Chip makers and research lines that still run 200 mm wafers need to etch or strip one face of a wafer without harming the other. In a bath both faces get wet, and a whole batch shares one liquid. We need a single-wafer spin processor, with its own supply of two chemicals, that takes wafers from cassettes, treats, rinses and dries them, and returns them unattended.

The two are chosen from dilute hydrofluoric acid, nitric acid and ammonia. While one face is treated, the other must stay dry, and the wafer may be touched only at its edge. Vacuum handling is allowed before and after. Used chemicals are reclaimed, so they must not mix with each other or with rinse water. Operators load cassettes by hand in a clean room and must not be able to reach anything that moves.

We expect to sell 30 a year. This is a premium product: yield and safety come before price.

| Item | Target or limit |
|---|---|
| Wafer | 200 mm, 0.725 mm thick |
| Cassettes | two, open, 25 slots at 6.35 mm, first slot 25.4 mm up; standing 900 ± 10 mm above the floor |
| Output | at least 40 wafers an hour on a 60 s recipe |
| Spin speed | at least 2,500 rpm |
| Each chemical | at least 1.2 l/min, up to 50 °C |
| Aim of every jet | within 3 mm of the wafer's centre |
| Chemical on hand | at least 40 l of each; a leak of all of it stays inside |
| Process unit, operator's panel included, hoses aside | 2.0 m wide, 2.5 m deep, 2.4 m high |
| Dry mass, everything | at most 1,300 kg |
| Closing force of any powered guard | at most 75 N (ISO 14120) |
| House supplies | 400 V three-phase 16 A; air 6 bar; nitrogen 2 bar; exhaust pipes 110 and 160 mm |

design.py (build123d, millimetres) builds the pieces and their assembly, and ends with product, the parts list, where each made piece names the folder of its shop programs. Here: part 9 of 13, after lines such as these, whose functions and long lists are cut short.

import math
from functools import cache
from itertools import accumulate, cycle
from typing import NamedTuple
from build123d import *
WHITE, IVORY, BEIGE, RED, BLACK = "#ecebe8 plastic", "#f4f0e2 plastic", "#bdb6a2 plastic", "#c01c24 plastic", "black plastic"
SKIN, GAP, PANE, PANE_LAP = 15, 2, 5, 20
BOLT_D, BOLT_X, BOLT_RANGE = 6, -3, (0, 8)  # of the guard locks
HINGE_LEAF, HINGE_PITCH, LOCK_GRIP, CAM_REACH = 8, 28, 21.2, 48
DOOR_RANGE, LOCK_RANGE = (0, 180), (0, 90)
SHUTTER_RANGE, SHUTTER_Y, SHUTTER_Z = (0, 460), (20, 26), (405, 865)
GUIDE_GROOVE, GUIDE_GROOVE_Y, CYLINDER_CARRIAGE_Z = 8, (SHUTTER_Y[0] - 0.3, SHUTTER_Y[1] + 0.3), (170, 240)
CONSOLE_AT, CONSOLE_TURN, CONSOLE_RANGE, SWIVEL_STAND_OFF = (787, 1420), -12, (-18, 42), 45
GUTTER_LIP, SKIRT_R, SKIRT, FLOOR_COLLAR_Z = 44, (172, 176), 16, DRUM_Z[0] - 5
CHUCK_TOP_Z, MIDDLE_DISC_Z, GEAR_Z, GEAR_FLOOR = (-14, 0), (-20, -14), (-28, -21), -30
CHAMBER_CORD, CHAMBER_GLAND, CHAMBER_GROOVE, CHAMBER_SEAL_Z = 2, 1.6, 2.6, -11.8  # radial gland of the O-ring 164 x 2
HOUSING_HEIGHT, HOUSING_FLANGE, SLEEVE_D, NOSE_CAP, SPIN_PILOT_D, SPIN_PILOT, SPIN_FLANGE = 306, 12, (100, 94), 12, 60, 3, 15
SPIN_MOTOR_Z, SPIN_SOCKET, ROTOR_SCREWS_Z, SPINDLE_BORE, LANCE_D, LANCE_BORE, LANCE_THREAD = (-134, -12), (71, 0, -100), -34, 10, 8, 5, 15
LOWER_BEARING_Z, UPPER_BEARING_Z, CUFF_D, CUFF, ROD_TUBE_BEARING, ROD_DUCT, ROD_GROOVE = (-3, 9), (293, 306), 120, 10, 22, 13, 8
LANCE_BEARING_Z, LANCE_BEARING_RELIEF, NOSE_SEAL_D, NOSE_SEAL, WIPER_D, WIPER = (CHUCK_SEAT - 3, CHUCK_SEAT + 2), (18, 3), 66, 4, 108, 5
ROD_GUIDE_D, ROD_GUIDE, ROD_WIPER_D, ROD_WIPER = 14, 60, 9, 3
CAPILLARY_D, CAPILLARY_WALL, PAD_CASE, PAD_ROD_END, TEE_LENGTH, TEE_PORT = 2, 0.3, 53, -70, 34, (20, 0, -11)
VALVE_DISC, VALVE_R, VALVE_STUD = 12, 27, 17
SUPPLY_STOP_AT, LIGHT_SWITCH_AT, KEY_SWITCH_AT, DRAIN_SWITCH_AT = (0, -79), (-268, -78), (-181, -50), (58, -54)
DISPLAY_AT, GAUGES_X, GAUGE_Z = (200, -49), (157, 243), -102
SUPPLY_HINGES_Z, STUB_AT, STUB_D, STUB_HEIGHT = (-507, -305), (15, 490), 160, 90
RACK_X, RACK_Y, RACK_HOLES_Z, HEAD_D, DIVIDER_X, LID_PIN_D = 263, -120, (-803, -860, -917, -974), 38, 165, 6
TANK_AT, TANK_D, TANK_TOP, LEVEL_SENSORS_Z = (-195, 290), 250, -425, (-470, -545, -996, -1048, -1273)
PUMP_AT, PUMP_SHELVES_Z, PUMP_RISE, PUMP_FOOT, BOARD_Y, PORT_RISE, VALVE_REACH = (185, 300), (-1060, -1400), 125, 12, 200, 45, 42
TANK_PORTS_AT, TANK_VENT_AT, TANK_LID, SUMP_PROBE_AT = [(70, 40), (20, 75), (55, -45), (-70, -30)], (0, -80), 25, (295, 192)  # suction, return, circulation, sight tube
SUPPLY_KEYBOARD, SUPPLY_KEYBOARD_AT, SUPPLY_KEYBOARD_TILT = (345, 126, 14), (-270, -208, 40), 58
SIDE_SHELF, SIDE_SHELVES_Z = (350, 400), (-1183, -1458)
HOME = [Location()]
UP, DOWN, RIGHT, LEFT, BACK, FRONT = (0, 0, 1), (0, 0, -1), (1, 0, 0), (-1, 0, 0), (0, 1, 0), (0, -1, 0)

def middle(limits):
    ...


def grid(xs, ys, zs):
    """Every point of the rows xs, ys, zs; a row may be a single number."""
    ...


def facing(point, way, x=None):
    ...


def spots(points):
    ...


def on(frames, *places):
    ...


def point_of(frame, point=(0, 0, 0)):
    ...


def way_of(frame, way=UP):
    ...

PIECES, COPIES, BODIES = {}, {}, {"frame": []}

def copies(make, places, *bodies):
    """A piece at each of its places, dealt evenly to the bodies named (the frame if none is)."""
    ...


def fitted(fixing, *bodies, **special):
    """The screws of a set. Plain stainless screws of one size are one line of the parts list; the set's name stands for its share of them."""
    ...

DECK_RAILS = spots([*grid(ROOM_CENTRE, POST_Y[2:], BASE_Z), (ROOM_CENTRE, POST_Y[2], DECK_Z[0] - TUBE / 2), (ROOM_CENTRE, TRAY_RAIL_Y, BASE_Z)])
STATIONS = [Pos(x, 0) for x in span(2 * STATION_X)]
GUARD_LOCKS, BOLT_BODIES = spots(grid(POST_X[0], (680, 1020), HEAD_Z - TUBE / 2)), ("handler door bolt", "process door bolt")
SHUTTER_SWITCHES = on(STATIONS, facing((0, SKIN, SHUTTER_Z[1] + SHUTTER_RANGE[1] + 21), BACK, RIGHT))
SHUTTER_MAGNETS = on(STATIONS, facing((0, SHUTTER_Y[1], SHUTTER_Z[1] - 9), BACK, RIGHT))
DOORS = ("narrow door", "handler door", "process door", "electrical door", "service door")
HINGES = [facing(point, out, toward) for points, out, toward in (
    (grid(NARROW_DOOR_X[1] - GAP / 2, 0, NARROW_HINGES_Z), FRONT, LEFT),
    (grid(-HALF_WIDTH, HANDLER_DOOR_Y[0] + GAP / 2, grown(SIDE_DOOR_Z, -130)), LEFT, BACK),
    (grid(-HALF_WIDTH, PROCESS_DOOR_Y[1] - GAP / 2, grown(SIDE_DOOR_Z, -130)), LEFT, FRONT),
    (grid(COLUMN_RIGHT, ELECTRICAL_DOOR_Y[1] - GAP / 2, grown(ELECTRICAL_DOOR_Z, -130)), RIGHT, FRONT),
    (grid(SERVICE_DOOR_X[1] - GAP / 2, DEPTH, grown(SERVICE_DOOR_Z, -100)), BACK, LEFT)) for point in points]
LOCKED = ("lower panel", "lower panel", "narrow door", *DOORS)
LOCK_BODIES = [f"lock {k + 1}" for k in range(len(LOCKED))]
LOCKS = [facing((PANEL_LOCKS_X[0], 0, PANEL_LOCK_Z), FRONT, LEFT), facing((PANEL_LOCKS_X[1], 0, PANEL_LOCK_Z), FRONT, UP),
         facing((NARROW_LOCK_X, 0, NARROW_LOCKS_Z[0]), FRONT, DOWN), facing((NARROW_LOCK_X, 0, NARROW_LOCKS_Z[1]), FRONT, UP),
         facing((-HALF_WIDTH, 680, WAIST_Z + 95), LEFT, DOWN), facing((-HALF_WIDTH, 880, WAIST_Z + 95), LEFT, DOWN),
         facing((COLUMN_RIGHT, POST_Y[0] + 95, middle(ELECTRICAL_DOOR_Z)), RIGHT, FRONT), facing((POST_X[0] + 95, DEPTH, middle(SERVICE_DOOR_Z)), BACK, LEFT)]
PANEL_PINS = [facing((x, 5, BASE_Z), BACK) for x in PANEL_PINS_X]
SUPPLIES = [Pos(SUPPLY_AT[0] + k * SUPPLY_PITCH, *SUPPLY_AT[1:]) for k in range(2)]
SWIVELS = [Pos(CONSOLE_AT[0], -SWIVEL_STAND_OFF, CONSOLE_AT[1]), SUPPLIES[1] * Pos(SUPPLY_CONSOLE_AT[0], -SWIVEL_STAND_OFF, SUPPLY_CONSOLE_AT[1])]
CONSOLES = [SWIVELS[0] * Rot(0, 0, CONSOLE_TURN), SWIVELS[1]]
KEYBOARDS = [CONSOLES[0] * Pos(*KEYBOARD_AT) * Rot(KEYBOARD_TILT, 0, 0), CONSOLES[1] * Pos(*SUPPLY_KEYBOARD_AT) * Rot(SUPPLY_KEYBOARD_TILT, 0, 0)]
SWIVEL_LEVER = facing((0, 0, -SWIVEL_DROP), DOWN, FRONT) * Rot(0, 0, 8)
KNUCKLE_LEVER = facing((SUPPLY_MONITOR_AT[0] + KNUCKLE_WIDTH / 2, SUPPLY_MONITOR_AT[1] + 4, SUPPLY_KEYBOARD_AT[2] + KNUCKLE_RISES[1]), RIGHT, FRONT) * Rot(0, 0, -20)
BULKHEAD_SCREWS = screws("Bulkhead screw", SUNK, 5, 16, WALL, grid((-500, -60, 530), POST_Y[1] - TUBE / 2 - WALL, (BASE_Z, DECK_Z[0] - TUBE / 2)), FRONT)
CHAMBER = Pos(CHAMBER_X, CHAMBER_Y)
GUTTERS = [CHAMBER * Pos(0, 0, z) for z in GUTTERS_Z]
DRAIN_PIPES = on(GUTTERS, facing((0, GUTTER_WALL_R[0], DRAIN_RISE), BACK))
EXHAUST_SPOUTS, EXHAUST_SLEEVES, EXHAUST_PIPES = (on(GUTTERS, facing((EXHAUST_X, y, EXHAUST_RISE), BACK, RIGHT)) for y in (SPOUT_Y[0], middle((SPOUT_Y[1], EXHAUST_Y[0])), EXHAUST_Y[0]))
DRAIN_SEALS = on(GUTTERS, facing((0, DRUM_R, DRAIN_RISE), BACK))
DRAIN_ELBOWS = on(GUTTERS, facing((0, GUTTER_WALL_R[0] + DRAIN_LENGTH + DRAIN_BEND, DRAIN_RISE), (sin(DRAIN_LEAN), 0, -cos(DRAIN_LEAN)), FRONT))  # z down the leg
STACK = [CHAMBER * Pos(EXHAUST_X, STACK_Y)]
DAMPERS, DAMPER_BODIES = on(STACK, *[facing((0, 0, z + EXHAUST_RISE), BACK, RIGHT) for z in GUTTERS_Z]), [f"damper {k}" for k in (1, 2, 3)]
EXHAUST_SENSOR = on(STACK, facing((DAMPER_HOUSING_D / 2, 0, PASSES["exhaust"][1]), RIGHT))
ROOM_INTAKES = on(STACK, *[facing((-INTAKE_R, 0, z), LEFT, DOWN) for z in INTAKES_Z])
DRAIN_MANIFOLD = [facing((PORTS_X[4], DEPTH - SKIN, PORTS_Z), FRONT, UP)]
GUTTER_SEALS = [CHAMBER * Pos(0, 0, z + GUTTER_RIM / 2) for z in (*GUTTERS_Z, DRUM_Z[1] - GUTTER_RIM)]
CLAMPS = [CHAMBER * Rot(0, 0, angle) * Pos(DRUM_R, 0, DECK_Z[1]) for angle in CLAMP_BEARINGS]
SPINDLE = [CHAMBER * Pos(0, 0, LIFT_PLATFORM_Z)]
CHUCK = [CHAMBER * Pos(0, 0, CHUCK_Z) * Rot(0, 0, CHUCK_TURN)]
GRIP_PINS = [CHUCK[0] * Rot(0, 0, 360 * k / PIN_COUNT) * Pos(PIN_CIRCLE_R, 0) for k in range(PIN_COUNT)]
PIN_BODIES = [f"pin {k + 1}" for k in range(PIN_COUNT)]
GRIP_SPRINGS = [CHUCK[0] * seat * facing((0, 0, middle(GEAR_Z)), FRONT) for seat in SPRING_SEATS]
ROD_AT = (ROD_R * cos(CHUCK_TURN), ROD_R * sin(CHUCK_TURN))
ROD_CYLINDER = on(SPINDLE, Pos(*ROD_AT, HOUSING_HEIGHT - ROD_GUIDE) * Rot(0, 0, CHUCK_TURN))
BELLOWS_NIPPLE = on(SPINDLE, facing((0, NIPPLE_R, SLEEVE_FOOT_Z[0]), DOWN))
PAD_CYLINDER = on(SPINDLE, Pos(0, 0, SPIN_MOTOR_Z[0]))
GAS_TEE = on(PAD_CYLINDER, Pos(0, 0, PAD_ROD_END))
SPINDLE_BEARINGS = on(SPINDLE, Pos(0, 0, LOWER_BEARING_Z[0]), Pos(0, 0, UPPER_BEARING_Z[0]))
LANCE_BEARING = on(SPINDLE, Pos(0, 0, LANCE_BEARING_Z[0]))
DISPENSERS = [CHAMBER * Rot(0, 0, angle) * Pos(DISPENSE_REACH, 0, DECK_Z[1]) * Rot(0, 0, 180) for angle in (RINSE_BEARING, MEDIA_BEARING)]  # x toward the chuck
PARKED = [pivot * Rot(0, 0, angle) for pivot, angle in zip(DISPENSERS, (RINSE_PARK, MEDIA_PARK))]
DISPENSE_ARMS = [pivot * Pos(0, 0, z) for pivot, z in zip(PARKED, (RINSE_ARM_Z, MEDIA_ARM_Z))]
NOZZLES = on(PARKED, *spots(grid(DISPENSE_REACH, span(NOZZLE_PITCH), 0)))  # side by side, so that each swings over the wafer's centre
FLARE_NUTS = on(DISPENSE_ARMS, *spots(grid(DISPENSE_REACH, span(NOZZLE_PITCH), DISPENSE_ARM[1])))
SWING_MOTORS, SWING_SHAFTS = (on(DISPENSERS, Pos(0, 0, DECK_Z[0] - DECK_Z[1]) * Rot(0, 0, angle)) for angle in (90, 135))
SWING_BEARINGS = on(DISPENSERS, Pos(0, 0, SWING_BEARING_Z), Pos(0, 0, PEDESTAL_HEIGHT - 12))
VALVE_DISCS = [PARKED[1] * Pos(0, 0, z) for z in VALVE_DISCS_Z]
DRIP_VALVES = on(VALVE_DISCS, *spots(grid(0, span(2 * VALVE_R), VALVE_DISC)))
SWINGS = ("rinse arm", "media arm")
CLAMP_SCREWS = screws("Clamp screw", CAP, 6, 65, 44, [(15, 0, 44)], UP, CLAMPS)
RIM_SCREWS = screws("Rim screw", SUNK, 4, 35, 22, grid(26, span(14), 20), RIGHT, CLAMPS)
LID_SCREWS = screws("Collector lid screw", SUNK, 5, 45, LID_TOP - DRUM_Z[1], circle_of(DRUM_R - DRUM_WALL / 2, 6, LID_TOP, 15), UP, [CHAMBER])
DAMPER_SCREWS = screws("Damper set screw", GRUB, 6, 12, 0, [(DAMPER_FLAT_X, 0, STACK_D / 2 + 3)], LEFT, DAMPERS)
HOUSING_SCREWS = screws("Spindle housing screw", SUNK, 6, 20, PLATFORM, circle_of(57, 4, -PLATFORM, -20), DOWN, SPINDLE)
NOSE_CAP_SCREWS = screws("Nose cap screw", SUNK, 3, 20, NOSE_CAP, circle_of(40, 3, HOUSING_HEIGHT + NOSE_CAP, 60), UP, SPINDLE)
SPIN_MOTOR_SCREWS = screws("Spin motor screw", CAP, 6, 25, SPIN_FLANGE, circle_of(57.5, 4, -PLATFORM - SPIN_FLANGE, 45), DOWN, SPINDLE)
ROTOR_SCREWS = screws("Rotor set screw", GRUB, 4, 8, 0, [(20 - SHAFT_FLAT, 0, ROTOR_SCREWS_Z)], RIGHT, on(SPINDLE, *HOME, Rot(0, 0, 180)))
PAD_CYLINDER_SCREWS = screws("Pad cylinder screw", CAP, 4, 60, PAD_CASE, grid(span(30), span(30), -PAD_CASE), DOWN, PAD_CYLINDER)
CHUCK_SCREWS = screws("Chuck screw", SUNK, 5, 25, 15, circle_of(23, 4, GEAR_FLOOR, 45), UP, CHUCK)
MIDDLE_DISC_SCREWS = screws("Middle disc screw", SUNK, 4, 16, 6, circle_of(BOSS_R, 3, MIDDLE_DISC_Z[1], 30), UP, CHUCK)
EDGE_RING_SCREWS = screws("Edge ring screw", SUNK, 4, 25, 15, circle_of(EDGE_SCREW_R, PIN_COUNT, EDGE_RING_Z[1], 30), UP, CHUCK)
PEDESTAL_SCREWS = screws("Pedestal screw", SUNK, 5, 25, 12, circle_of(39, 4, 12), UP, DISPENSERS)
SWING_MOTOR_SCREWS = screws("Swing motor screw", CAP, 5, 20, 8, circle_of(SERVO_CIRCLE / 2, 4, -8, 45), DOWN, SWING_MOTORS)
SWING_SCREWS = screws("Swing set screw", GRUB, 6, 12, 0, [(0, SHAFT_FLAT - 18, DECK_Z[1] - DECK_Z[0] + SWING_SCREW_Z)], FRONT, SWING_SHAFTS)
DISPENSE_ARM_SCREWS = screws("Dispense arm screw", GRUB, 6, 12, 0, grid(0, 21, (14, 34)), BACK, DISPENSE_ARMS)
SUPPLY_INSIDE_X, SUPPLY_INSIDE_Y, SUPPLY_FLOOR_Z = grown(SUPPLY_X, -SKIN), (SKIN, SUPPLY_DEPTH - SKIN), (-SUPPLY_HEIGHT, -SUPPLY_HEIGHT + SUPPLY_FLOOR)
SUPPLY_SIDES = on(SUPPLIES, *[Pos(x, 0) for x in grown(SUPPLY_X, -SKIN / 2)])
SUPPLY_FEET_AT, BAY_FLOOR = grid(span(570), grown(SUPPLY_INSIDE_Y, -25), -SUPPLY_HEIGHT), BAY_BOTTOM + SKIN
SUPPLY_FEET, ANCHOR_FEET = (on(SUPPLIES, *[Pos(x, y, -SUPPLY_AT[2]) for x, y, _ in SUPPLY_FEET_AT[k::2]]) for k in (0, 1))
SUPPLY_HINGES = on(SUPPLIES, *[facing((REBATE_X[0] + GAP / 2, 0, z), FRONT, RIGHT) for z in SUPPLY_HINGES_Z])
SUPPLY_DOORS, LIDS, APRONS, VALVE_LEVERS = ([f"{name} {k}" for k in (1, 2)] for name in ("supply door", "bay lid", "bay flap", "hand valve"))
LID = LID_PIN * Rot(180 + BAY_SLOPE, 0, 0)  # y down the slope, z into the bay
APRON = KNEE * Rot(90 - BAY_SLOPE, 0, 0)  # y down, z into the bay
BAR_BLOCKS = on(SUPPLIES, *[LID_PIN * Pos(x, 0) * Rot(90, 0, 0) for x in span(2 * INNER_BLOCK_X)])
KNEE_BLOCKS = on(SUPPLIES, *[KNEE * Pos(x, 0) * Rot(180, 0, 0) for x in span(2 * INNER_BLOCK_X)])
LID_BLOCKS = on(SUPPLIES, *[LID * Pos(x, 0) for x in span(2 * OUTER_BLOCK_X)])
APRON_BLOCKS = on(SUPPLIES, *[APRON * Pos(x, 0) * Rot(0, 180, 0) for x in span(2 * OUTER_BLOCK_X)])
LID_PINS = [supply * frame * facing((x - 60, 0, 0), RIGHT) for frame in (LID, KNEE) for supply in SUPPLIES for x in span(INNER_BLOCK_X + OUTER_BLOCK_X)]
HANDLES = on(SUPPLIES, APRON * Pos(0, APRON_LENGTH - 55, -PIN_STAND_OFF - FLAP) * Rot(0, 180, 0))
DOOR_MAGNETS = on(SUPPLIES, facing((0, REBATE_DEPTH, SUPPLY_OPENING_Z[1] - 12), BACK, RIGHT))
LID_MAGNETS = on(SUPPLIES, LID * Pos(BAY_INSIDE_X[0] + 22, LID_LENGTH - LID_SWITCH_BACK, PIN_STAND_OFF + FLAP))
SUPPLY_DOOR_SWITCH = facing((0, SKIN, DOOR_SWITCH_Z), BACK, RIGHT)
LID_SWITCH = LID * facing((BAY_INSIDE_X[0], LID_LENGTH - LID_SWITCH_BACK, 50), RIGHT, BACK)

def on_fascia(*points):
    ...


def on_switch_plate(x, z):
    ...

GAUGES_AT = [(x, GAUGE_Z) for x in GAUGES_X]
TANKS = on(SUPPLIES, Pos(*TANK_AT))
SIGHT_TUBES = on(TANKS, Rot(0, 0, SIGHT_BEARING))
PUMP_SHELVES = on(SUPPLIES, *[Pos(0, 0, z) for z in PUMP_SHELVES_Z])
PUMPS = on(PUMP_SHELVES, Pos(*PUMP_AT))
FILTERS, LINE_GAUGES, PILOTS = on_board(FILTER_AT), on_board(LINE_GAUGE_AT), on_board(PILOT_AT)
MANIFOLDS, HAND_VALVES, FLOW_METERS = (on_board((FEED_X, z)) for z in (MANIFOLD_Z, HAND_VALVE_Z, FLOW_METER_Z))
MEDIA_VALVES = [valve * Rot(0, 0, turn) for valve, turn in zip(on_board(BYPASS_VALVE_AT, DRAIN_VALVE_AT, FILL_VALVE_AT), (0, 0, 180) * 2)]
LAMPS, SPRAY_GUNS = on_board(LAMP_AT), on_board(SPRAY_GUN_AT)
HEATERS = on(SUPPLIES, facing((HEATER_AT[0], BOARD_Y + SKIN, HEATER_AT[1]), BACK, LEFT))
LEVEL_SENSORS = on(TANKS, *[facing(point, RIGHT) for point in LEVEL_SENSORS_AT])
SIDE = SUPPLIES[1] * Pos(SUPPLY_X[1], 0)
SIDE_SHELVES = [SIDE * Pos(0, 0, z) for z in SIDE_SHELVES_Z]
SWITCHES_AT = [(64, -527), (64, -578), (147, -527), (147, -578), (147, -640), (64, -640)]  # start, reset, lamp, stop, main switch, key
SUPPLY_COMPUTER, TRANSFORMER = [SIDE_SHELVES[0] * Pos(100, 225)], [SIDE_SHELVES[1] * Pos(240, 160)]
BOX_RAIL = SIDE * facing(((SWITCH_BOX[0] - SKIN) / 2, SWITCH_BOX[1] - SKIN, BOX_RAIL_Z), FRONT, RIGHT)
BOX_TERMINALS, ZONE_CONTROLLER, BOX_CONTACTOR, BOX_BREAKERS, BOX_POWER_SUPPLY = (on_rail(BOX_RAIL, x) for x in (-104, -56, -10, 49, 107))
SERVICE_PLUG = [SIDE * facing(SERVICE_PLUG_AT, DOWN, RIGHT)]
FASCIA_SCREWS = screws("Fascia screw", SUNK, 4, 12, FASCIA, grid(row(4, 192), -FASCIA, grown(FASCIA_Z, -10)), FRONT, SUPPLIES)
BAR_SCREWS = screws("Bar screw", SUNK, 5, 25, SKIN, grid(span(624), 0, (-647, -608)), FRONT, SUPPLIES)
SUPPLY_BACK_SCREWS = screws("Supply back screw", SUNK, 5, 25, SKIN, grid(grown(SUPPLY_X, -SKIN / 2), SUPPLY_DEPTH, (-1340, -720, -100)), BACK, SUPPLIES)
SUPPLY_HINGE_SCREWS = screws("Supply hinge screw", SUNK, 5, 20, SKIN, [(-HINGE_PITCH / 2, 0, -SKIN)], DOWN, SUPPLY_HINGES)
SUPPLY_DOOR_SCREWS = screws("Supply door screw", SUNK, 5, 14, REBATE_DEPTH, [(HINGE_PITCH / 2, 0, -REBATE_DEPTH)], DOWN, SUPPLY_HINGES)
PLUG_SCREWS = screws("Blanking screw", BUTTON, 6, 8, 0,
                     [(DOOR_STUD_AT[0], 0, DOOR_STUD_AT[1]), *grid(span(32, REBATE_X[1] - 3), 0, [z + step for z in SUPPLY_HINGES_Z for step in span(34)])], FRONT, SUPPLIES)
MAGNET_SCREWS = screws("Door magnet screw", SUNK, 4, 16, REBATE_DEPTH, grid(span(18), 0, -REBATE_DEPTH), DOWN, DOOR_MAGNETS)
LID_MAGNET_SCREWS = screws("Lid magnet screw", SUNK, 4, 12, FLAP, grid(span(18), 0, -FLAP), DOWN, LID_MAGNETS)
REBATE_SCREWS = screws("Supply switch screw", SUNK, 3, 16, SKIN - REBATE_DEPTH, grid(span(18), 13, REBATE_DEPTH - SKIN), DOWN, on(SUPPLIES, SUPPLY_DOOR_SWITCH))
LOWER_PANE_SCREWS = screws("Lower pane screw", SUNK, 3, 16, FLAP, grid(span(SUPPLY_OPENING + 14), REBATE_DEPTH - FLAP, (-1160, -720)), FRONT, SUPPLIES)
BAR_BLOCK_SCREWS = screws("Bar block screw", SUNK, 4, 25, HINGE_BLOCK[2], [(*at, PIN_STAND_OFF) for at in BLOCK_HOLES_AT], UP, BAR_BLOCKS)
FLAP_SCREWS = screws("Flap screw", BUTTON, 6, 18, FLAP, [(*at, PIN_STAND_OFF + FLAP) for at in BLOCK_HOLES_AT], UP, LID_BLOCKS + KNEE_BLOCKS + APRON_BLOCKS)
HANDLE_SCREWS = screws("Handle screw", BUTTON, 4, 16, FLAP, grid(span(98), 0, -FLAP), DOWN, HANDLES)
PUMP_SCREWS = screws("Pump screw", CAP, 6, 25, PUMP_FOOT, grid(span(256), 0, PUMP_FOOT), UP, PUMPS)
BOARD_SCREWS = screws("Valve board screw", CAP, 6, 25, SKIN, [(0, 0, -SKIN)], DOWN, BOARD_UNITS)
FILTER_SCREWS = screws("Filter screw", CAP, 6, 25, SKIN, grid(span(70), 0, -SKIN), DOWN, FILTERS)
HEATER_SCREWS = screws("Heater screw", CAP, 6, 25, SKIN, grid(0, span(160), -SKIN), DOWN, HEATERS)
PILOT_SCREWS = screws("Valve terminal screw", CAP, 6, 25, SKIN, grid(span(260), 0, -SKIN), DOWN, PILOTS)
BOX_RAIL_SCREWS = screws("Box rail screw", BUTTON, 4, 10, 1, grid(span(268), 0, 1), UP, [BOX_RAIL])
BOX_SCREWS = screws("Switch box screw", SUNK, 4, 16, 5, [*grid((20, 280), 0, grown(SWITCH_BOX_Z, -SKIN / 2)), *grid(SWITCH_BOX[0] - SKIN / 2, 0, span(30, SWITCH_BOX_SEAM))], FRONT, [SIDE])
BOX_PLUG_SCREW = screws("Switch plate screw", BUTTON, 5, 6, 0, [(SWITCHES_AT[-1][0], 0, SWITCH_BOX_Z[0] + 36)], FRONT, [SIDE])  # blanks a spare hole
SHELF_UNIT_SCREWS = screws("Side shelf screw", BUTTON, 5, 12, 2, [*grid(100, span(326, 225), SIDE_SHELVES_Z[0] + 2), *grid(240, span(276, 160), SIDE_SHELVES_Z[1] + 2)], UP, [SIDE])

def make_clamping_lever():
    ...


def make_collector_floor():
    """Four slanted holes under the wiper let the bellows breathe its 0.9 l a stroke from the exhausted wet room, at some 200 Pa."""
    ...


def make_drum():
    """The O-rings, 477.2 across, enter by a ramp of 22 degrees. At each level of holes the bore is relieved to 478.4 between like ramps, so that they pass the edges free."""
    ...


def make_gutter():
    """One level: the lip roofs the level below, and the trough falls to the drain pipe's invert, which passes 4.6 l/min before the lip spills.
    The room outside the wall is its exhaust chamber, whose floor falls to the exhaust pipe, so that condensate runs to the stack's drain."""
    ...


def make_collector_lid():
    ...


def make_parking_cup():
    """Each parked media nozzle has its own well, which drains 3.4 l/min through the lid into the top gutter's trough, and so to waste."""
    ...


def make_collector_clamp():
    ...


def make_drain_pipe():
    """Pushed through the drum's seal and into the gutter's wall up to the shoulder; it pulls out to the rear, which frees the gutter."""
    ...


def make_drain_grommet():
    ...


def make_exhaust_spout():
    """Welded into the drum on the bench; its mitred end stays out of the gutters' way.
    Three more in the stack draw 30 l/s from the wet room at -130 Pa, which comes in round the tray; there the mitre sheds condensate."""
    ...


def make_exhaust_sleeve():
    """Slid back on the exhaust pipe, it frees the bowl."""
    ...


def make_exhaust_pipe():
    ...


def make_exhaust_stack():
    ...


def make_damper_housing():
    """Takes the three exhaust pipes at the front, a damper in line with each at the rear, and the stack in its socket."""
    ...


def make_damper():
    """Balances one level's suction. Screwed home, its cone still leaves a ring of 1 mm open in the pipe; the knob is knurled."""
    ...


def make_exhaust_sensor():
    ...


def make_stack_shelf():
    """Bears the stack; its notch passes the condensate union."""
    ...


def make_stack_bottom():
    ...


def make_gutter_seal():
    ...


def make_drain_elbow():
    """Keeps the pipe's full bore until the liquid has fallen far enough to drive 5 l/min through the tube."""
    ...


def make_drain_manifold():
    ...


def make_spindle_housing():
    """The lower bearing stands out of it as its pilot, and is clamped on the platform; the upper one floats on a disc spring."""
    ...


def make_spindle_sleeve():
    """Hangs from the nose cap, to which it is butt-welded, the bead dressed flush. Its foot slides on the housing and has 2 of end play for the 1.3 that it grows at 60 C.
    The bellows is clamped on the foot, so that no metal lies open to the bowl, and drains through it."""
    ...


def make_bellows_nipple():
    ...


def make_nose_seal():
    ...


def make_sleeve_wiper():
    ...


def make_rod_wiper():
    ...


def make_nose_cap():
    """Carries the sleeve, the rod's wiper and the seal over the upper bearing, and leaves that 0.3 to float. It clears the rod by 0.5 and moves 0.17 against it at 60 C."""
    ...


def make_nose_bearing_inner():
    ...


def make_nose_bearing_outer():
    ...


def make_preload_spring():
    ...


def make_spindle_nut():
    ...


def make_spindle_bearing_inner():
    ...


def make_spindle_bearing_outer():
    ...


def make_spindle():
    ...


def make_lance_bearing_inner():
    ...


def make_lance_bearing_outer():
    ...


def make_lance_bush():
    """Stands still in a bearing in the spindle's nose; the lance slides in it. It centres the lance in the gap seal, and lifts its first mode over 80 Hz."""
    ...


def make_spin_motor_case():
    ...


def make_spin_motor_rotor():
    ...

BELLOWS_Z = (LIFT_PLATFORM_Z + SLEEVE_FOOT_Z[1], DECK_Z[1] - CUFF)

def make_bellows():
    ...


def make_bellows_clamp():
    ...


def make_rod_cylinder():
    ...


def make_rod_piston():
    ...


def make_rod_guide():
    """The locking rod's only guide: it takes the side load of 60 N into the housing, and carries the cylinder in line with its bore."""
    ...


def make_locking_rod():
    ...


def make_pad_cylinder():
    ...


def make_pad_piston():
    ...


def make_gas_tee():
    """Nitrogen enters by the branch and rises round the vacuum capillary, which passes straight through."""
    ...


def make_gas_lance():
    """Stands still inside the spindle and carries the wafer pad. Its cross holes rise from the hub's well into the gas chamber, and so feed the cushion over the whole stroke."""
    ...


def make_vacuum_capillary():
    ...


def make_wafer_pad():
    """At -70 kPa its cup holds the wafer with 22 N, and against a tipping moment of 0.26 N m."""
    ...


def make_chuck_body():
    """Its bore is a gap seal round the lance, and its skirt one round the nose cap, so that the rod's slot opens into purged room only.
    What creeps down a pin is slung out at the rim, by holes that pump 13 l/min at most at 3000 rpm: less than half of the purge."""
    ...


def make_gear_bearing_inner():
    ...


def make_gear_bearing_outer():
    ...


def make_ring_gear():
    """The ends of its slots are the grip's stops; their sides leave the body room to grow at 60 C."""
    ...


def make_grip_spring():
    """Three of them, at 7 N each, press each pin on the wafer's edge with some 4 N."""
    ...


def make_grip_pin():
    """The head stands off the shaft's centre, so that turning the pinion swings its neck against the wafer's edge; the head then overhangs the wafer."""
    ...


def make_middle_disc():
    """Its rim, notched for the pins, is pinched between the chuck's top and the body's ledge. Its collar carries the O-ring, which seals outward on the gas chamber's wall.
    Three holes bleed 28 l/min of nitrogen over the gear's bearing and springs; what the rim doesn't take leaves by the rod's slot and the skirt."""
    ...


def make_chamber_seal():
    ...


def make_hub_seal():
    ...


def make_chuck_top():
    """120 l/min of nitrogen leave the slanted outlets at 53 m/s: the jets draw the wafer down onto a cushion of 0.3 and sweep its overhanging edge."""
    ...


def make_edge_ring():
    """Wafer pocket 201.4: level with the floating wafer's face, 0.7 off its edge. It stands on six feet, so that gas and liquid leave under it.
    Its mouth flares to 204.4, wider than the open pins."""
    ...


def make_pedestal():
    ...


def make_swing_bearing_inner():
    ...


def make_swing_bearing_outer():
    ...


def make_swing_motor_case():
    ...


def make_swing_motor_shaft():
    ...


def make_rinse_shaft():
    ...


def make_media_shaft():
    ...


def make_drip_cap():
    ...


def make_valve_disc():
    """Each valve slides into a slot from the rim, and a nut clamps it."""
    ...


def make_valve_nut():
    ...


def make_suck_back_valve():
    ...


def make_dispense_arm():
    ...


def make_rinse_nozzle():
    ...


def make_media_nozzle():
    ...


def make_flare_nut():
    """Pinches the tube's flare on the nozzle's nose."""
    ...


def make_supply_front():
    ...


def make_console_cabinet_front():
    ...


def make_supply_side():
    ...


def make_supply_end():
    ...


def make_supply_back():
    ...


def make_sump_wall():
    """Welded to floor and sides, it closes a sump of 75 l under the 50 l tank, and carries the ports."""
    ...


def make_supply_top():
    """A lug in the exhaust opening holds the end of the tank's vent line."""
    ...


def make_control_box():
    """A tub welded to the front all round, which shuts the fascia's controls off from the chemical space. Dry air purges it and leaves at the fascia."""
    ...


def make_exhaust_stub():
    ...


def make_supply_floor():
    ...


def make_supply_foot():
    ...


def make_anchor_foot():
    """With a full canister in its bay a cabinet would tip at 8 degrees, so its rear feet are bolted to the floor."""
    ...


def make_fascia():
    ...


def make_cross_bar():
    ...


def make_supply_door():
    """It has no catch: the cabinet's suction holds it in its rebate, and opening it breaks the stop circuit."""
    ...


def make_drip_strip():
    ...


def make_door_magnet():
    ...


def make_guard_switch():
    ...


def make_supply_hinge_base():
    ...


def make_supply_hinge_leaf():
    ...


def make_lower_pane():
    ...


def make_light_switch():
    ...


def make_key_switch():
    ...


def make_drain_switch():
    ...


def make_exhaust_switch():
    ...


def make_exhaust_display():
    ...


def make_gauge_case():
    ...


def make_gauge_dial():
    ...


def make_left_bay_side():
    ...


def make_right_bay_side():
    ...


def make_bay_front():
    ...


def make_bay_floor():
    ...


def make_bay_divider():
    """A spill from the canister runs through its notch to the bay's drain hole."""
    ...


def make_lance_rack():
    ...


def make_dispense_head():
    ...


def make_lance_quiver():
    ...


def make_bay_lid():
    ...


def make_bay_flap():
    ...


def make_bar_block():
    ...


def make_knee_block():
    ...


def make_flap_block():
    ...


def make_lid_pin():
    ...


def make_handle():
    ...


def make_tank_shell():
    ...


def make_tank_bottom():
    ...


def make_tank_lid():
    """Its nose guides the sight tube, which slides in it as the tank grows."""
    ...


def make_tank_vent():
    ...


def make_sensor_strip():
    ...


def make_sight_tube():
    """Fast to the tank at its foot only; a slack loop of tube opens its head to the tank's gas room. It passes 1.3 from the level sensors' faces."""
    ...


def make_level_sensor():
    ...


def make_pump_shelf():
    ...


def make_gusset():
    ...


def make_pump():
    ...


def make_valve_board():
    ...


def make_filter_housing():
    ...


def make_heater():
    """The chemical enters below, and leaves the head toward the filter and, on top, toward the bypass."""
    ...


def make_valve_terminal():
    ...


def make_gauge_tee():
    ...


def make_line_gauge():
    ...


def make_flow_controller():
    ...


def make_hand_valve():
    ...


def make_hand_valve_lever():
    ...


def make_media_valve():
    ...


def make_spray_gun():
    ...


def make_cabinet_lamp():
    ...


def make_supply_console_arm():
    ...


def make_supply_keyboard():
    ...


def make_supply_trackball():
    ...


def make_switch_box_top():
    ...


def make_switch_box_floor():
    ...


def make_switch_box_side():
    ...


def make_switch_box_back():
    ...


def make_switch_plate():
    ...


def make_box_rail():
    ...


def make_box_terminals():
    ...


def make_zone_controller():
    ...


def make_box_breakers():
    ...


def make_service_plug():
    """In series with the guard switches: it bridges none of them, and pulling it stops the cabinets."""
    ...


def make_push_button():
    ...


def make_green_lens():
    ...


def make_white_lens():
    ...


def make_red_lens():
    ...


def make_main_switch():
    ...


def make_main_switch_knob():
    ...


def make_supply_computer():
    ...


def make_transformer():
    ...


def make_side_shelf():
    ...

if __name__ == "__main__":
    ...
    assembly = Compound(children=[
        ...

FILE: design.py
        *copies(make_collector_floor, [CHAMBER]),  # Collector floor
        *copies(make_drum, [CHAMBER]),  # Drum
        *copies(make_gutter, GUTTERS),  # Gutter
        *copies(make_gutter_seal, GUTTER_SEALS),  # Gutter seal
        *copies(make_collector_lid, [CHAMBER]),  # Collector lid
        *fitted(LID_SCREWS, material="PEEK", finish=IVORY),  # Collector lid screw
        *copies(make_parking_cup, [CHAMBER]),  # Parking cup
        *copies(make_collector_clamp, CLAMPS),  # Collector clamp
        *fitted(CLAMP_SCREWS),  # Cap screw M6x65
        *fitted(RIM_SCREWS),  # Countersunk screw M4x35
        *copies(make_drain_pipe, DRAIN_PIPES),  # Drain pipe
        *copies(make_drain_elbow, DRAIN_ELBOWS),  # Drain elbow
        *copies(make_drain_grommet, DRAIN_SEALS),  # Drain grommet
        *copies(make_exhaust_spout, EXHAUST_SPOUTS + ROOM_INTAKES),  # Exhaust spout
        *copies(make_exhaust_sleeve, EXHAUST_SLEEVES),  # Exhaust sleeve
        *copies(make_drain_manifold, DRAIN_MANIFOLD),  # Drain manifold
        *copies(make_exhaust_pipe, EXHAUST_PIPES),  # Exhaust pipe
        *copies(make_exhaust_stack, STACK),  # Exhaust stack
        *copies(make_damper_housing, STACK),  # Damper housing
        *copies(make_damper, DAMPERS, *DAMPER_BODIES),  # Damper
        *fitted(DAMPER_SCREWS, material="PEEK", finish=IVORY),  # Damper set screw
        *copies(make_exhaust_sensor, EXHAUST_SENSOR),  # Exhaust sensor
        *copies(make_stack_shelf, HOME),  # Stack shelf
        *copies(make_stack_bottom, STACK),  # Stack bottom
        *copies(make_spindle_housing, SPINDLE, "chuck carriage"),  # Spindle housing
        *fitted(HOUSING_SCREWS, "chuck carriage"),  # Countersunk screw M6x20
        *copies(make_spindle_sleeve, SPINDLE, "chuck carriage"),  # Spindle sleeve
        *copies(make_nose_cap, SPINDLE, "chuck carriage"),  # Nose cap
        *fitted(NOSE_CAP_SCREWS, "chuck carriage"),  # Countersunk screw M3x20
        *copies(make_nose_seal, on(SPINDLE, Pos(0, 0, HOUSING_HEIGHT + NOSE_CAP - NOSE_SEAL)), "chuck carriage"),  # Nose seal
        *copies(make_rod_wiper, on(SPINDLE, Pos(*ROD_AT, HOUSING_HEIGHT + NOSE_CAP - ROD_WIPER)), "chuck carriage"),  # Rod wiper
        *copies(make_bellows_nipple, BELLOWS_NIPPLE, "chuck carriage"),  # Bellows nipple
        *copies(make_sleeve_wiper, [CHAMBER * Pos(0, 0, FLOOR_COLLAR_Z - WIPER)]),  # Sleeve wiper
        *copies(make_bellows, [CHAMBER * Pos(0, 0, BELLOWS_Z[0])]),  # Bellows
        *copies(make_bellows_clamp, on([CHAMBER], *spots(grid(0, 0, (BELLOWS_Z[0] - CUFF, BELLOWS_Z[1])))), "chuck carriage", "frame"),  # Bellows clamp
        *copies(make_spindle_bearing_outer, SPINDLE_BEARINGS[:1], "chuck carriage"),  # Spindle bearing outer
        *copies(make_spindle_bearing_inner, SPINDLE_BEARINGS[:1], "chuck"),  # Spindle bearing inner
        *copies(make_nose_bearing_outer, SPINDLE_BEARINGS[1:], "chuck carriage"),  # Nose bearing outer
        *copies(make_nose_bearing_inner, SPINDLE_BEARINGS[1:], "chuck"),  # Nose bearing inner
        *copies(make_preload_spring, on(SPINDLE_BEARINGS[1:], Pos(0, 0, -1)), "chuck carriage"),  # Preload spring
        *copies(make_spindle_nut, SPINDLE, "chuck"),  # Spindle nut
        *copies(make_spindle, SPINDLE, "chuck"),  # Spindle
        *copies(make_spin_motor_case, SPINDLE, "chuck carriage"),  # Spin motor case
        *copies(make_spin_motor_rotor, SPINDLE, "chuck"),  # Spin motor rotor
        *fitted(ROTOR_SCREWS, "chuck"),  # Set screw M4x8
        *fitted(SPIN_MOTOR_SCREWS, "chuck carriage"),  # Cap screw M6x25
        *copies(make_rod_cylinder, ROD_CYLINDER, "chuck carriage"),  # Rod cylinder
        *copies(make_rod_guide, ROD_CYLINDER, "chuck carriage"),  # Rod guide
        *copies(make_rod_piston, ROD_CYLINDER, "locking rod"),  # Rod piston
        *copies(make_locking_rod, ROD_CYLINDER, "locking rod"),  # Locking rod
        *copies(make_pad_cylinder, PAD_CYLINDER, "chuck carriage"),  # Pad cylinder
        *fitted(PAD_CYLINDER_SCREWS, "chuck carriage"),  # Cap screw M4x60
        *copies(make_pad_piston, PAD_CYLINDER, "wafer pad"),  # Pad piston
        *copies(make_gas_lance, on(PAD_CYLINDER, Pos(0, 0, -10 - LANCE_THREAD)), "wafer pad"),  # Gas lance
        *copies(make_lance_bearing_outer, LANCE_BEARING, "chuck"),  # Lance bearing outer
        *copies(make_lance_bearing_inner, LANCE_BEARING, "lance guide"),  # Lance bearing inner
        *copies(make_lance_bush, LANCE_BEARING, "lance guide"),  # Lance bush
        *copies(make_wafer_pad, CHUCK, "wafer pad"),  # Wafer pad
        *copies(make_gas_tee, GAS_TEE, "wafer pad"),  # Gas tee
        *copies(make_vacuum_capillary, on(GAS_TEE, Pos(0, 0, -TEE_LENGTH)), "wafer pad"),  # Vacuum capillary
        *copies(make_chuck_body, CHUCK, "chuck"),  # Chuck body
        *fitted(CHUCK_SCREWS, "chuck"),  # Countersunk screw M5x25
        *copies(make_gear_bearing_inner, on(CHUCK, Pos(0, 0, GEAR_Z[0])), "chuck"),  # Gear bearing inner
        *copies(make_gear_bearing_outer, on(CHUCK, Pos(0, 0, GEAR_Z[0])), "ring gear"),  # Gear bearing outer
        *copies(make_ring_gear, CHUCK, "ring gear"),  # Ring gear
        *copies(make_grip_spring, GRIP_SPRINGS, "chuck"),  # Grip spring
        *copies(make_grip_pin, GRIP_PINS, *PIN_BODIES),  # Grip pin
        *copies(make_hub_seal, on(CHUCK, Pos(0, 0, MIDDLE_DISC_Z[0] - 0.6)), "chuck"),  # Hub seal
        *copies(make_middle_disc, CHUCK, "chuck"),  # Middle disc
        *fitted(MIDDLE_DISC_SCREWS, "chuck"),  # Countersunk screw M4x16
        *copies(make_chamber_seal, on(CHUCK, Pos(0, 0, CHAMBER_SEAL_Z)), "chuck"),  # Chamber seal
        *copies(make_chuck_top, CHUCK, "chuck"),  # Chuck top
        *copies(make_edge_ring, CHUCK, "chuck"),  # Edge ring
        *fitted(EDGE_RING_SCREWS, "chuck", material="PEEK", finish=IVORY),  # Edge ring screw
        *copies(make_pedestal, DISPENSERS),  # Pedestal
        *fitted(PEDESTAL_SCREWS),  # Countersunk screw M5x25
        *copies(make_swing_bearing_outer, SWING_BEARINGS),  # Swing bearing outer
        *copies(make_swing_bearing_inner, SWING_BEARINGS, *SWINGS),  # Swing bearing inner
        *copies(make_swing_motor_case, SWING_MOTORS),  # Swing motor case
        *copies(make_swing_motor_shaft, SWING_SHAFTS, *SWINGS),  # Swing motor shaft
        *fitted(SWING_SCREWS, *SWINGS),  # Set screw M6x12
        *fitted(SWING_MOTOR_SCREWS),  # Cap screw M5x20
        *copies(make_rinse_shaft, PARKED[:1], "rinse arm"),  # Rinse shaft
        *copies(make_media_shaft, PARKED[1:], "media arm"),  # Media shaft
        *copies(make_drip_cap, PARKED, *SWINGS),  # Drip cap
        *copies(make_valve_disc, VALVE_DISCS, "media arm"),  # Valve disc
        *copies(make_suck_back_valve, DRIP_VALVES, "media arm"),  # Suck back valve
        *copies(make_valve_nut, on(DRIP_VALVES, Pos(0, 0, -VALVE_STUD)), "media arm"),  # Valve nut
        *copies(make_dispense_arm, DISPENSE_ARMS, *SWINGS),  # Dispense arm
        *fitted(DISPENSE_ARM_SCREWS, *SWINGS),  # Set screw M6x12
        *copies(make_rinse_nozzle, NOZZLES[:2], "rinse arm"),  # Rinse nozzle
        *copies(make_media_nozzle, NOZZLES[2:], "media arm"),  # Media nozzle
        *copies(make_flare_nut, FLARE_NUTS, *SWINGS),  # Flare nut
        *copies(make_supply_front, SUPPLIES[:1]),  # Supply front
        *copies(make_console_cabinet_front, SUPPLIES[1:]),  # Console cabinet front

        *copies(make_supply_end, SUPPLY_SIDES[:1]),  # Supply end
        *copies(make_supply_side, SUPPLY_SIDES[1:]),  # Supply side
        *copies(make_supply_back, SUPPLIES),  # Supply back
        *copies(make_sump_wall, SUPPLIES),  # Sump wall
        *fitted(SUPPLY_BACK_SCREWS),  # Countersunk screw M5x25
        *copies(make_supply_top, SUPPLIES),  # Supply top
        *copies(make_exhaust_stub, on(SUPPLIES, Pos(*STUB_AT))),  # Exhaust stub
        *copies(make_supply_floor, SUPPLIES),  # Supply floor
        *copies(make_supply_foot, SUPPLY_FEET),  # Supply foot
        *copies(make_anchor_foot, ANCHOR_FEET),  # Anchor foot
        *copies(make_fascia, SUPPLIES),  # Fascia
        *fitted(FASCIA_SCREWS),  # Countersunk screw M4x12
        *copies(make_light_switch, on_fascia(LIGHT_SWITCH_AT)),  # Light switch
        *copies(make_key_switch, on_fascia(KEY_SWITCH_AT) + on_switch_plate(*SWITCHES_AT[5])),  # Key switch
        *copies(make_drain_switch, on_fascia(DRAIN_SWITCH_AT)),  # Drain switch
        *copies(make_exhaust_switch, on_fascia(DISPLAY_AT)),  # Exhaust switch
        *copies(make_exhaust_display, on_fascia(DISPLAY_AT)),  # Exhaust display
        *copies(make_gauge_case, on_fascia(*GAUGES_AT)),  # Gauge case
        *copies(make_gauge_dial, on_fascia(*GAUGES_AT)),  # Gauge dial
        *copies(make_cross_bar, SUPPLIES),  # Cross bar
        *fitted(BAR_SCREWS),  # Countersunk screw M5x25
        *copies(make_supply_door, SUPPLIES, *SUPPLY_DOORS),  # Supply door
        *copies(make_drip_strip, SUPPLIES, *SUPPLY_DOORS),  # Drip strip
        *copies(make_door_magnet, DOOR_MAGNETS + LID_MAGNETS + SHUTTER_MAGNETS, *SUPPLY_DOORS, *LIDS, "shutter A", "shutter B"),  # Door magnet
        *fitted(MAGNET_SCREWS, *SUPPLY_DOORS),  # Countersunk screw M4x16
        *fitted(LID_MAGNET_SCREWS, *LIDS),  # Countersunk screw M4x12
        *copies(make_guard_switch, on(SUPPLIES, SUPPLY_DOOR_SWITCH, LID_SWITCH) + SHUTTER_SWITCHES),  # Guard switch
        *fitted(REBATE_SCREWS),  # Countersunk screw M3x16
        *copies(make_supply_hinge_base, SUPPLY_HINGES),  # Supply hinge base
        *copies(make_supply_hinge_leaf, SUPPLY_HINGES, *SUPPLY_DOORS),  # Supply hinge leaf
        *fitted(SUPPLY_HINGE_SCREWS),  # Countersunk screw M5x20
        *fitted(SUPPLY_DOOR_SCREWS, *SUPPLY_DOORS),  # Countersunk screw M5x14
        *fitted(PLUG_SCREWS, *[body for door in SUPPLY_DOORS for body in [door] * 5 + ["frame"] * 4], material="PVDF", finish=WHITE),  # Blanking screw
        *copies(make_lower_pane, SUPPLIES),  # Lower pane
        *fitted(LOWER_PANE_SCREWS),  # Countersunk screw M3x16
        *copies(make_left_bay_side, SUPPLIES),  # Left bay side
        *copies(make_right_bay_side, SUPPLIES),  # Right bay side
        *copies(make_bay_front, SUPPLIES),  # Bay front
        *copies(make_bay_floor, SUPPLIES),  # Bay floor
        *copies(make_bay_divider, SUPPLIES),  # Bay divider
        *copies(make_lance_rack, SUPPLIES),  # Lance rack
        *copies(make_dispense_head, [SUPPLIES[k] * facing((RACK_X, RACK_Y, z), FRONT) for k in (0, 1) for z in RACK_HOLES_Z[2 * k:]]),  # Dispense head
        *copies(make_lance_quiver, on(SUPPLIES, Pos(RACK_X - 5, -170, BAY_FLOOR))),  # Lance quiver
        *copies(make_bay_lid, on(SUPPLIES, LID), *LIDS),  # Bay lid
        *copies(make_bay_flap, on(SUPPLIES, APRON), *APRONS),  # Bay flap
        *copies(make_bar_block, BAR_BLOCKS),  # Bar block
        *fitted(BAR_BLOCK_SCREWS),  # Countersunk screw M4x25
        *copies(make_knee_block, KNEE_BLOCKS, *LIDS),  # Knee block
        *copies(make_flap_block, LID_BLOCKS + APRON_BLOCKS, *LIDS, *APRONS),  # Flap block
        *fitted(FLAP_SCREWS, *LIDS, *LIDS, *APRONS, material="PVDF", finish=WHITE),  # Flap screw
        *copies(make_lid_pin, LID_PINS, "frame", "frame", *LIDS),  # Lid pin
        *copies(make_handle, HANDLES, *APRONS),  # Handle
        *fitted(HANDLE_SCREWS, *APRONS),  # Button screw M4x16
        *copies(make_tank_shell, TANKS),  # Tank shell
        *copies(make_tank_bottom, TANKS),  # Tank bottom
        *copies(make_tank_lid, TANKS),  # Tank lid
        *copies(make_tank_vent, on(TANKS, Pos(*TANK_VENT_AT, TANK_TOP + TANK_LID))),  # Tank vent
        *copies(make_sensor_strip, TANKS),  # Sensor strip
        *copies(make_level_sensor, LEVEL_SENSORS),  # Level sensor
        *copies(make_sight_tube, SIGHT_TUBES),  # Sight tube
        *copies(make_control_box, SUPPLIES),  # Control box
        *copies(make_pump_shelf, PUMP_SHELVES),  # Pump shelf
        *copies(make_gusset, on(PUMP_SHELVES, Pos(SUPPLY_INSIDE_X[1], PUMP_AT[1], -SKIN) * Rot(0, 0, 180)) + on(SIDE_SHELVES, Pos(0, SIDE_SHELF[1] / 2, -SKIN))),  # Gusset
        *copies(make_pump, PUMPS),  # Pump
        *fitted(PUMP_SCREWS),  # Cap screw M6x25
        *copies(make_valve_board, SUPPLIES),  # Valve board
        *copies(make_filter_housing, FILTERS),  # Filter housing
        *fitted(FILTER_SCREWS),  # Cap screw M6x25
        *copies(make_heater, HEATERS),  # Heater
        *fitted(HEATER_SCREWS),  # Cap screw M6x25
        *copies(make_valve_terminal, PILOTS),  # Valve terminal
        *fitted(PILOT_SCREWS),  # Cap screw M6x25
        *copies(make_gauge_tee, MANIFOLDS),  # Gauge tee
        *copies(make_line_gauge, LINE_GAUGES),  # Line gauge
        *copies(make_flow_controller, FLOW_METERS),  # Flow controller
        *copies(make_hand_valve, HAND_VALVES),  # Hand valve
        *copies(make_hand_valve_lever, HAND_VALVES, *VALVE_LEVERS),  # Hand valve lever
        *copies(make_media_valve, MEDIA_VALVES),  # Media valve
        *copies(make_cabinet_lamp, LAMPS),  # Cabinet lamp
        *copies(make_spray_gun, SPRAY_GUNS),  # Spray gun
        *fitted(BOARD_SCREWS),  # Cap screw M6x25
        *copies(make_supply_console_arm, CONSOLES[1:], "supply console"),  # Supply console arm
        *copies(make_supply_keyboard, KEYBOARDS[1:], "supply console"),  # Supply keyboard
        *copies(make_supply_trackball, [KEYBOARDS[1] * Pos(140, -80, SUPPLY_KEYBOARD[2])], "supply console"),  # Supply trackball
        *copies(make_clamping_lever, on(SWIVELS[1:], SWIVEL_LEVER, KNUCKLE_LEVER), "frame", "supply console"),  # Clamping lever
        *copies(make_switch_box_top, [SIDE]),  # Switch box top
        *copies(make_switch_box_floor, [SIDE]),  # Switch box floor
        *copies(make_switch_box_side, [SIDE]),  # Switch box side
        *copies(make_switch_box_back, [SIDE]),  # Switch box back
        *copies(make_switch_plate, [SIDE]),  # Switch plate
        *fitted(BOX_SCREWS),  # Countersunk screw M4x16
        *fitted(BOX_PLUG_SCREW),  # Button screw M5x6
        *copies(make_box_rail, [BOX_RAIL]),  # Box rail
        *fitted(BOX_RAIL_SCREWS),  # Button screw M4x10
        *copies(make_box_terminals, BOX_TERMINALS),  # Box terminals
        *copies(make_zone_controller, ZONE_CONTROLLER),  # Zone controller
        *copies(make_box_breakers, BOX_BREAKERS),  # Box breakers
        *copies(make_service_plug, SERVICE_PLUG),  # Service plug
        *copies(make_push_button, [on_switch_plate(*at)[0] for at in SWITCHES_AT[:4]]),  # Push button
        *copies(make_green_lens, on_switch_plate(*SWITCHES_AT[0]) + on_switch_plate(*SWITCHES_AT[2])),  # Green lens
        *copies(make_white_lens, on_switch_plate(*SWITCHES_AT[1])),  # White lens
        *copies(make_red_lens, on_switch_plate(*SWITCHES_AT[3])),  # Red lens
        *copies(make_main_switch, on_switch_plate(*SWITCHES_AT[4])),  # Main switch
        *copies(make_main_switch_knob, on_switch_plate(*SWITCHES_AT[4])),  # Main switch knob
        *copies(make_side_shelf, SIDE_SHELVES),  # Side shelf
        *copies(make_supply_computer, SUPPLY_COMPUTER),  # Supply computer
        *copies(make_transformer, TRANSFORMER),  # Transformer
        *fitted(SHELF_UNIT_SCREWS),  # Button screw M5x12
    ])

    # ======== Joins, joints and the order of assembly ========
    def each(*names):
        """Copies by name: a piece's name stands for all its copies."""
        return [copy for name in names for copy in COPIES.get(name, [name])]

    def share(name, k, of=2):
        """The copies of a piece that belong to the k-th of several like modules."""
        count = len(COPIES[name]) // of
        return COPIES[name][(k - 1) * count:k * count]

    def join(how, these, those):
        """Joins each of these copies to the one of those that it belongs to."""
        these, those = (each(*([v] if isinstance(v, str) else v)) for v in (these, those))
        count = max(len(these), len(those))
        return [[these[k * len(these) // count], those[k * len(those) // count], how] for k in range(count)]

    def put(way, travel, *names):
        return {"put": each(*names), "from": way, "travel": travel}

    def bring(path, *names):
        return {"put": each(*names), "path": path}

    def fasten(fixing, k=1, of=1):
        """Steps that drive a set's screws, or the k-th share of them, each from its own side."""
        sides = {}
        for copy in share(fixing.name, k, of):
            sides.setdefault(tuple(way_of(fixing.places[COPIES[fixing.name].index(copy)])), []).append(copy)
        return [put(way, fixing.length + 2, *names) for way, names in sides.items()]

    def fasten_singly(fixing):
        return [step for k in range(len(fixing.places)) for step in fasten(fixing, k + 1, len(fixing.places))]

    def group(name, first, *steps):
        return {"group": name, "steps": [{"put": each(first)}, *steps]}

    def joint(name, kind, base, moves, frame, limits=None, axis=UP, at=(0, 0, 0), **more):
        return {"name": name, "type": kind, "on": base, "moves": moves, "at": point_of(frame, at), "axis": way_of(frame, axis), **({"range": limits} if limits else {}), **more}

    def ends(name, limits, low, high=None):
        return [{"joint": name, "at": at, "between": pair} for at, pair in zip(limits, (low, high or low))]

    def drive(name, by, rated, peak, speed, brake=False):
        return {"joint": name, "by": by, "rated": rated, "peak": peak, "speed": speed, "brake": brake}

    joins, joints, stops, couples, springs, drives, tools, cables = [], [], [], [], [], [], [], []

    # ---- Frame and skin; the frame is MIG-welded
    roof_rails = COPIES["Deck rail"][len(DECK_RAILS):]
    for k in (1, 2, 3):
        uprights = [("Corner post", "Seam post", "Column post")[k - 1], f"Rear post-{k}", *(share("Side post", k) if k < 3 else [])]
        joins += [*join("weld", uprights, f"Base rail-{k}"), *join("weld", uprights, f"Top rail-{k}")]
    for k in (1, 2):
        near, far = share("Side post", k)
        joins += [*join("weld", ["Front sill", "Track rail", "Mast rail-1", "Deck rail-1", "Deck rail-2", "Deck rail-4"], f"Base rail-{k}"), *join("weld", roof_rails, f"Top rail-{k}"),
                  *join("weld", ["Column rail-1", "Column rail-5"], f"Base rail-{k + 1}"), *join("weld", ["Column rail-4", "Column rail-6"], f"Top rail-{k + 1}"),
                  *join("weld", ["Column rail-2", "Column rail-3"], ("Seam post", "Column post")[k - 1]), *join("weld", share("Long tie", k), ("Corner post", "Seam post")[k - 1]),
                  *join("weld", [*share("Long tie", k), *share("Short tie", k), "Mast rail-2"], near), *join("weld", [*share("Short tie", k), "Deck rail-3"], far),
                  *join("weld", "Cross tube", [f"Long tie-{2 * k}", f"Short tie-{2 * k}"])]
    joins += [*join("weld", "Foot plate", "Base rail"), *join("weld", "Mast post", "Mast rail"), *join("weld", "Ionizer hanger", "Cross tube"), *join("press", "Panel pin", "Lower panel"),
              *join("weld", "Keeper", ["Corner post", "Seam post", "Column rail-1", "Column rail-2", "Long tie-1", "Short tie-1", "Column post", "Rear post-1"])]
    joins += [*join("weld", "Column floor", ["Base rail-2", "Base rail-3"]), *join("weld", "Well floor", ["Front sill", "Track rail-1"]),
              *join("weld", ["Gas panel", "Probe bracket"], "Inner wall"), *join("glue", ["Cross duct", "Riser duct"], "Mounting plate"),
              *join("press", "Earth nut", "Mounting plate"), *join("press", "Grommet", "Column post"), *join("weld", "Cable shelf", "Bulkhead")]
    joins += [*join("weld", "Seal bar", "Rear post-2"), *join("glue", "Wall tape", ["Seal bar", "Column floor"]), *join("press", "Chamber grommet", "Inner wall")]
    on_rails = [["Isolator", "Breakers", "Contactor-1", "Contactor-2", "Power supply", "Braking resistor"], ["Safety relay", "Controller", "Guard controller", "Board carrier"], ["Servo amplifier", "Stepper driver"], ["Terminals"]]
    joins += [pair for k, units in enumerate(on_rails, 1) for pair in join("clamp", units, f"Din rail-{k}")]  # sprung clips, which go on from the front

    def unlocked(body):
        return {lock: LOCK_RANGE[1] for lock, held in zip(LOCK_BODIES, LOCKED) if held == body} | {bolt: BOLT_RANGE[1] for bolt in BOLT_BODIES if bolt.startswith(body)}

    joints += [joint(door, "hinge", "frame", door, hinge, DOOR_RANGE, FRONT, (0, 0, HINGE_LEAF), after=unlocked(door), holds_by="hand") for door, hinge in zip(DOORS, HINGES[::2])]
    joints += [joint("lower panel", "slide", "frame", "lower panel", PANEL_PINS[0], (0, 60), DOWN, after=unlocked("lower panel"), comes_out=True)]
    joints += [joint(name, "hinge", held, name, lock, LOCK_RANGE, at=(0, 0, -10), holds_by=[f"Lock housing-{k}", f"Lock spindle-{k}"])
               for k, (name, held, lock) in enumerate(zip(LOCK_BODIES, LOCKED, LOCKS), 1)]
    joints += [joint("console", "hinge", "frame", "console", SWIVELS[0], CONSOLE_RANGE, at=(0, 0, 15), holds_by=["Swivel base-1", "Console arm-1"])]
    for k, (name, lock) in enumerate(zip(BOLT_BODIES, GUARD_LOCKS), 1):
        unit = [f"Guard lock-{k}", f"Guard bolt-{k}"]
        joints += [joint(name, "slide", "frame", name, lock, BOLT_RANGE, at=(BOLT_X, 0, -18))]
        stops += ends(name, BOLT_RANGE, unit)
        drives += [drive(name, unit, 5, 8, 100)]
    for k, name in enumerate(("shutter A", "shutter B"), 1):
        unit = [f"Shutter cylinder-{k}", f"Shutter piston-{k}"]
        joints += [joint(name, "slide", "frame", name, STATIONS[k - 1], SHUTTER_RANGE, at=(0, 51, middle(CYLINDER_CARRIAGE_Z)))]
        stops += ends(name, SHUTTER_RANGE, unit)
        drives += [drive(name, unit, 80, 90, 250, brake=True)]  # its brake is a pair of piloted check valves

    frame_order = [
        {"put": ["Base rail-2"]}, put(UP, 60, "Front sill", "Track rail", "Mast rail-1", "Deck rail-1", "Deck rail-2", "Deck rail-4", "Column rail-1", "Column rail-5"),
        put(UP, 60, "Base rail-1", "Base rail-3"), put(DOWN, 30, "Foot plate"), put(UP, 60, "Column floor", "Well floor"),
        put(UP, 60, "Corner post", "Seam post", "Column post", "Side post", "Rear post", "Mast post"),
        put(UP, 1300, "Long tie-1", "Long tie-3", "Short tie-1", "Short tie-3", "Column rail-2"), put(UP, 1300, "Mast rail-2", "Deck rail-3"),
        put(UP, 600, "Long tie-2", "Long tie-4", "Short tie-2", "Short tie-4", "Column rail-3"), put(UP, 200, "Cross tube"), put(DOWN, 40, "Ionizer hanger"),
        put(UP, 60, "Top rail"), put(UP, 60, *roof_rails, "Column rail-4", "Column rail-6"),
        put(RIGHT, 30, "Seal bar"),
        *[put(way_of(lock), 30, f"Keeper-{k}") for k, lock in enumerate(LOCKS, 1)], put(DOWN, 60, "Foot"),
        put(UP, 2000, "Bulkhead"), *fasten(BULKHEAD_SCREWS), put(FRONT, 30, "Cable clamp-1"), put(FRONT, 100, "Cable shelf"), put(BACK, 20, "Grommet")]
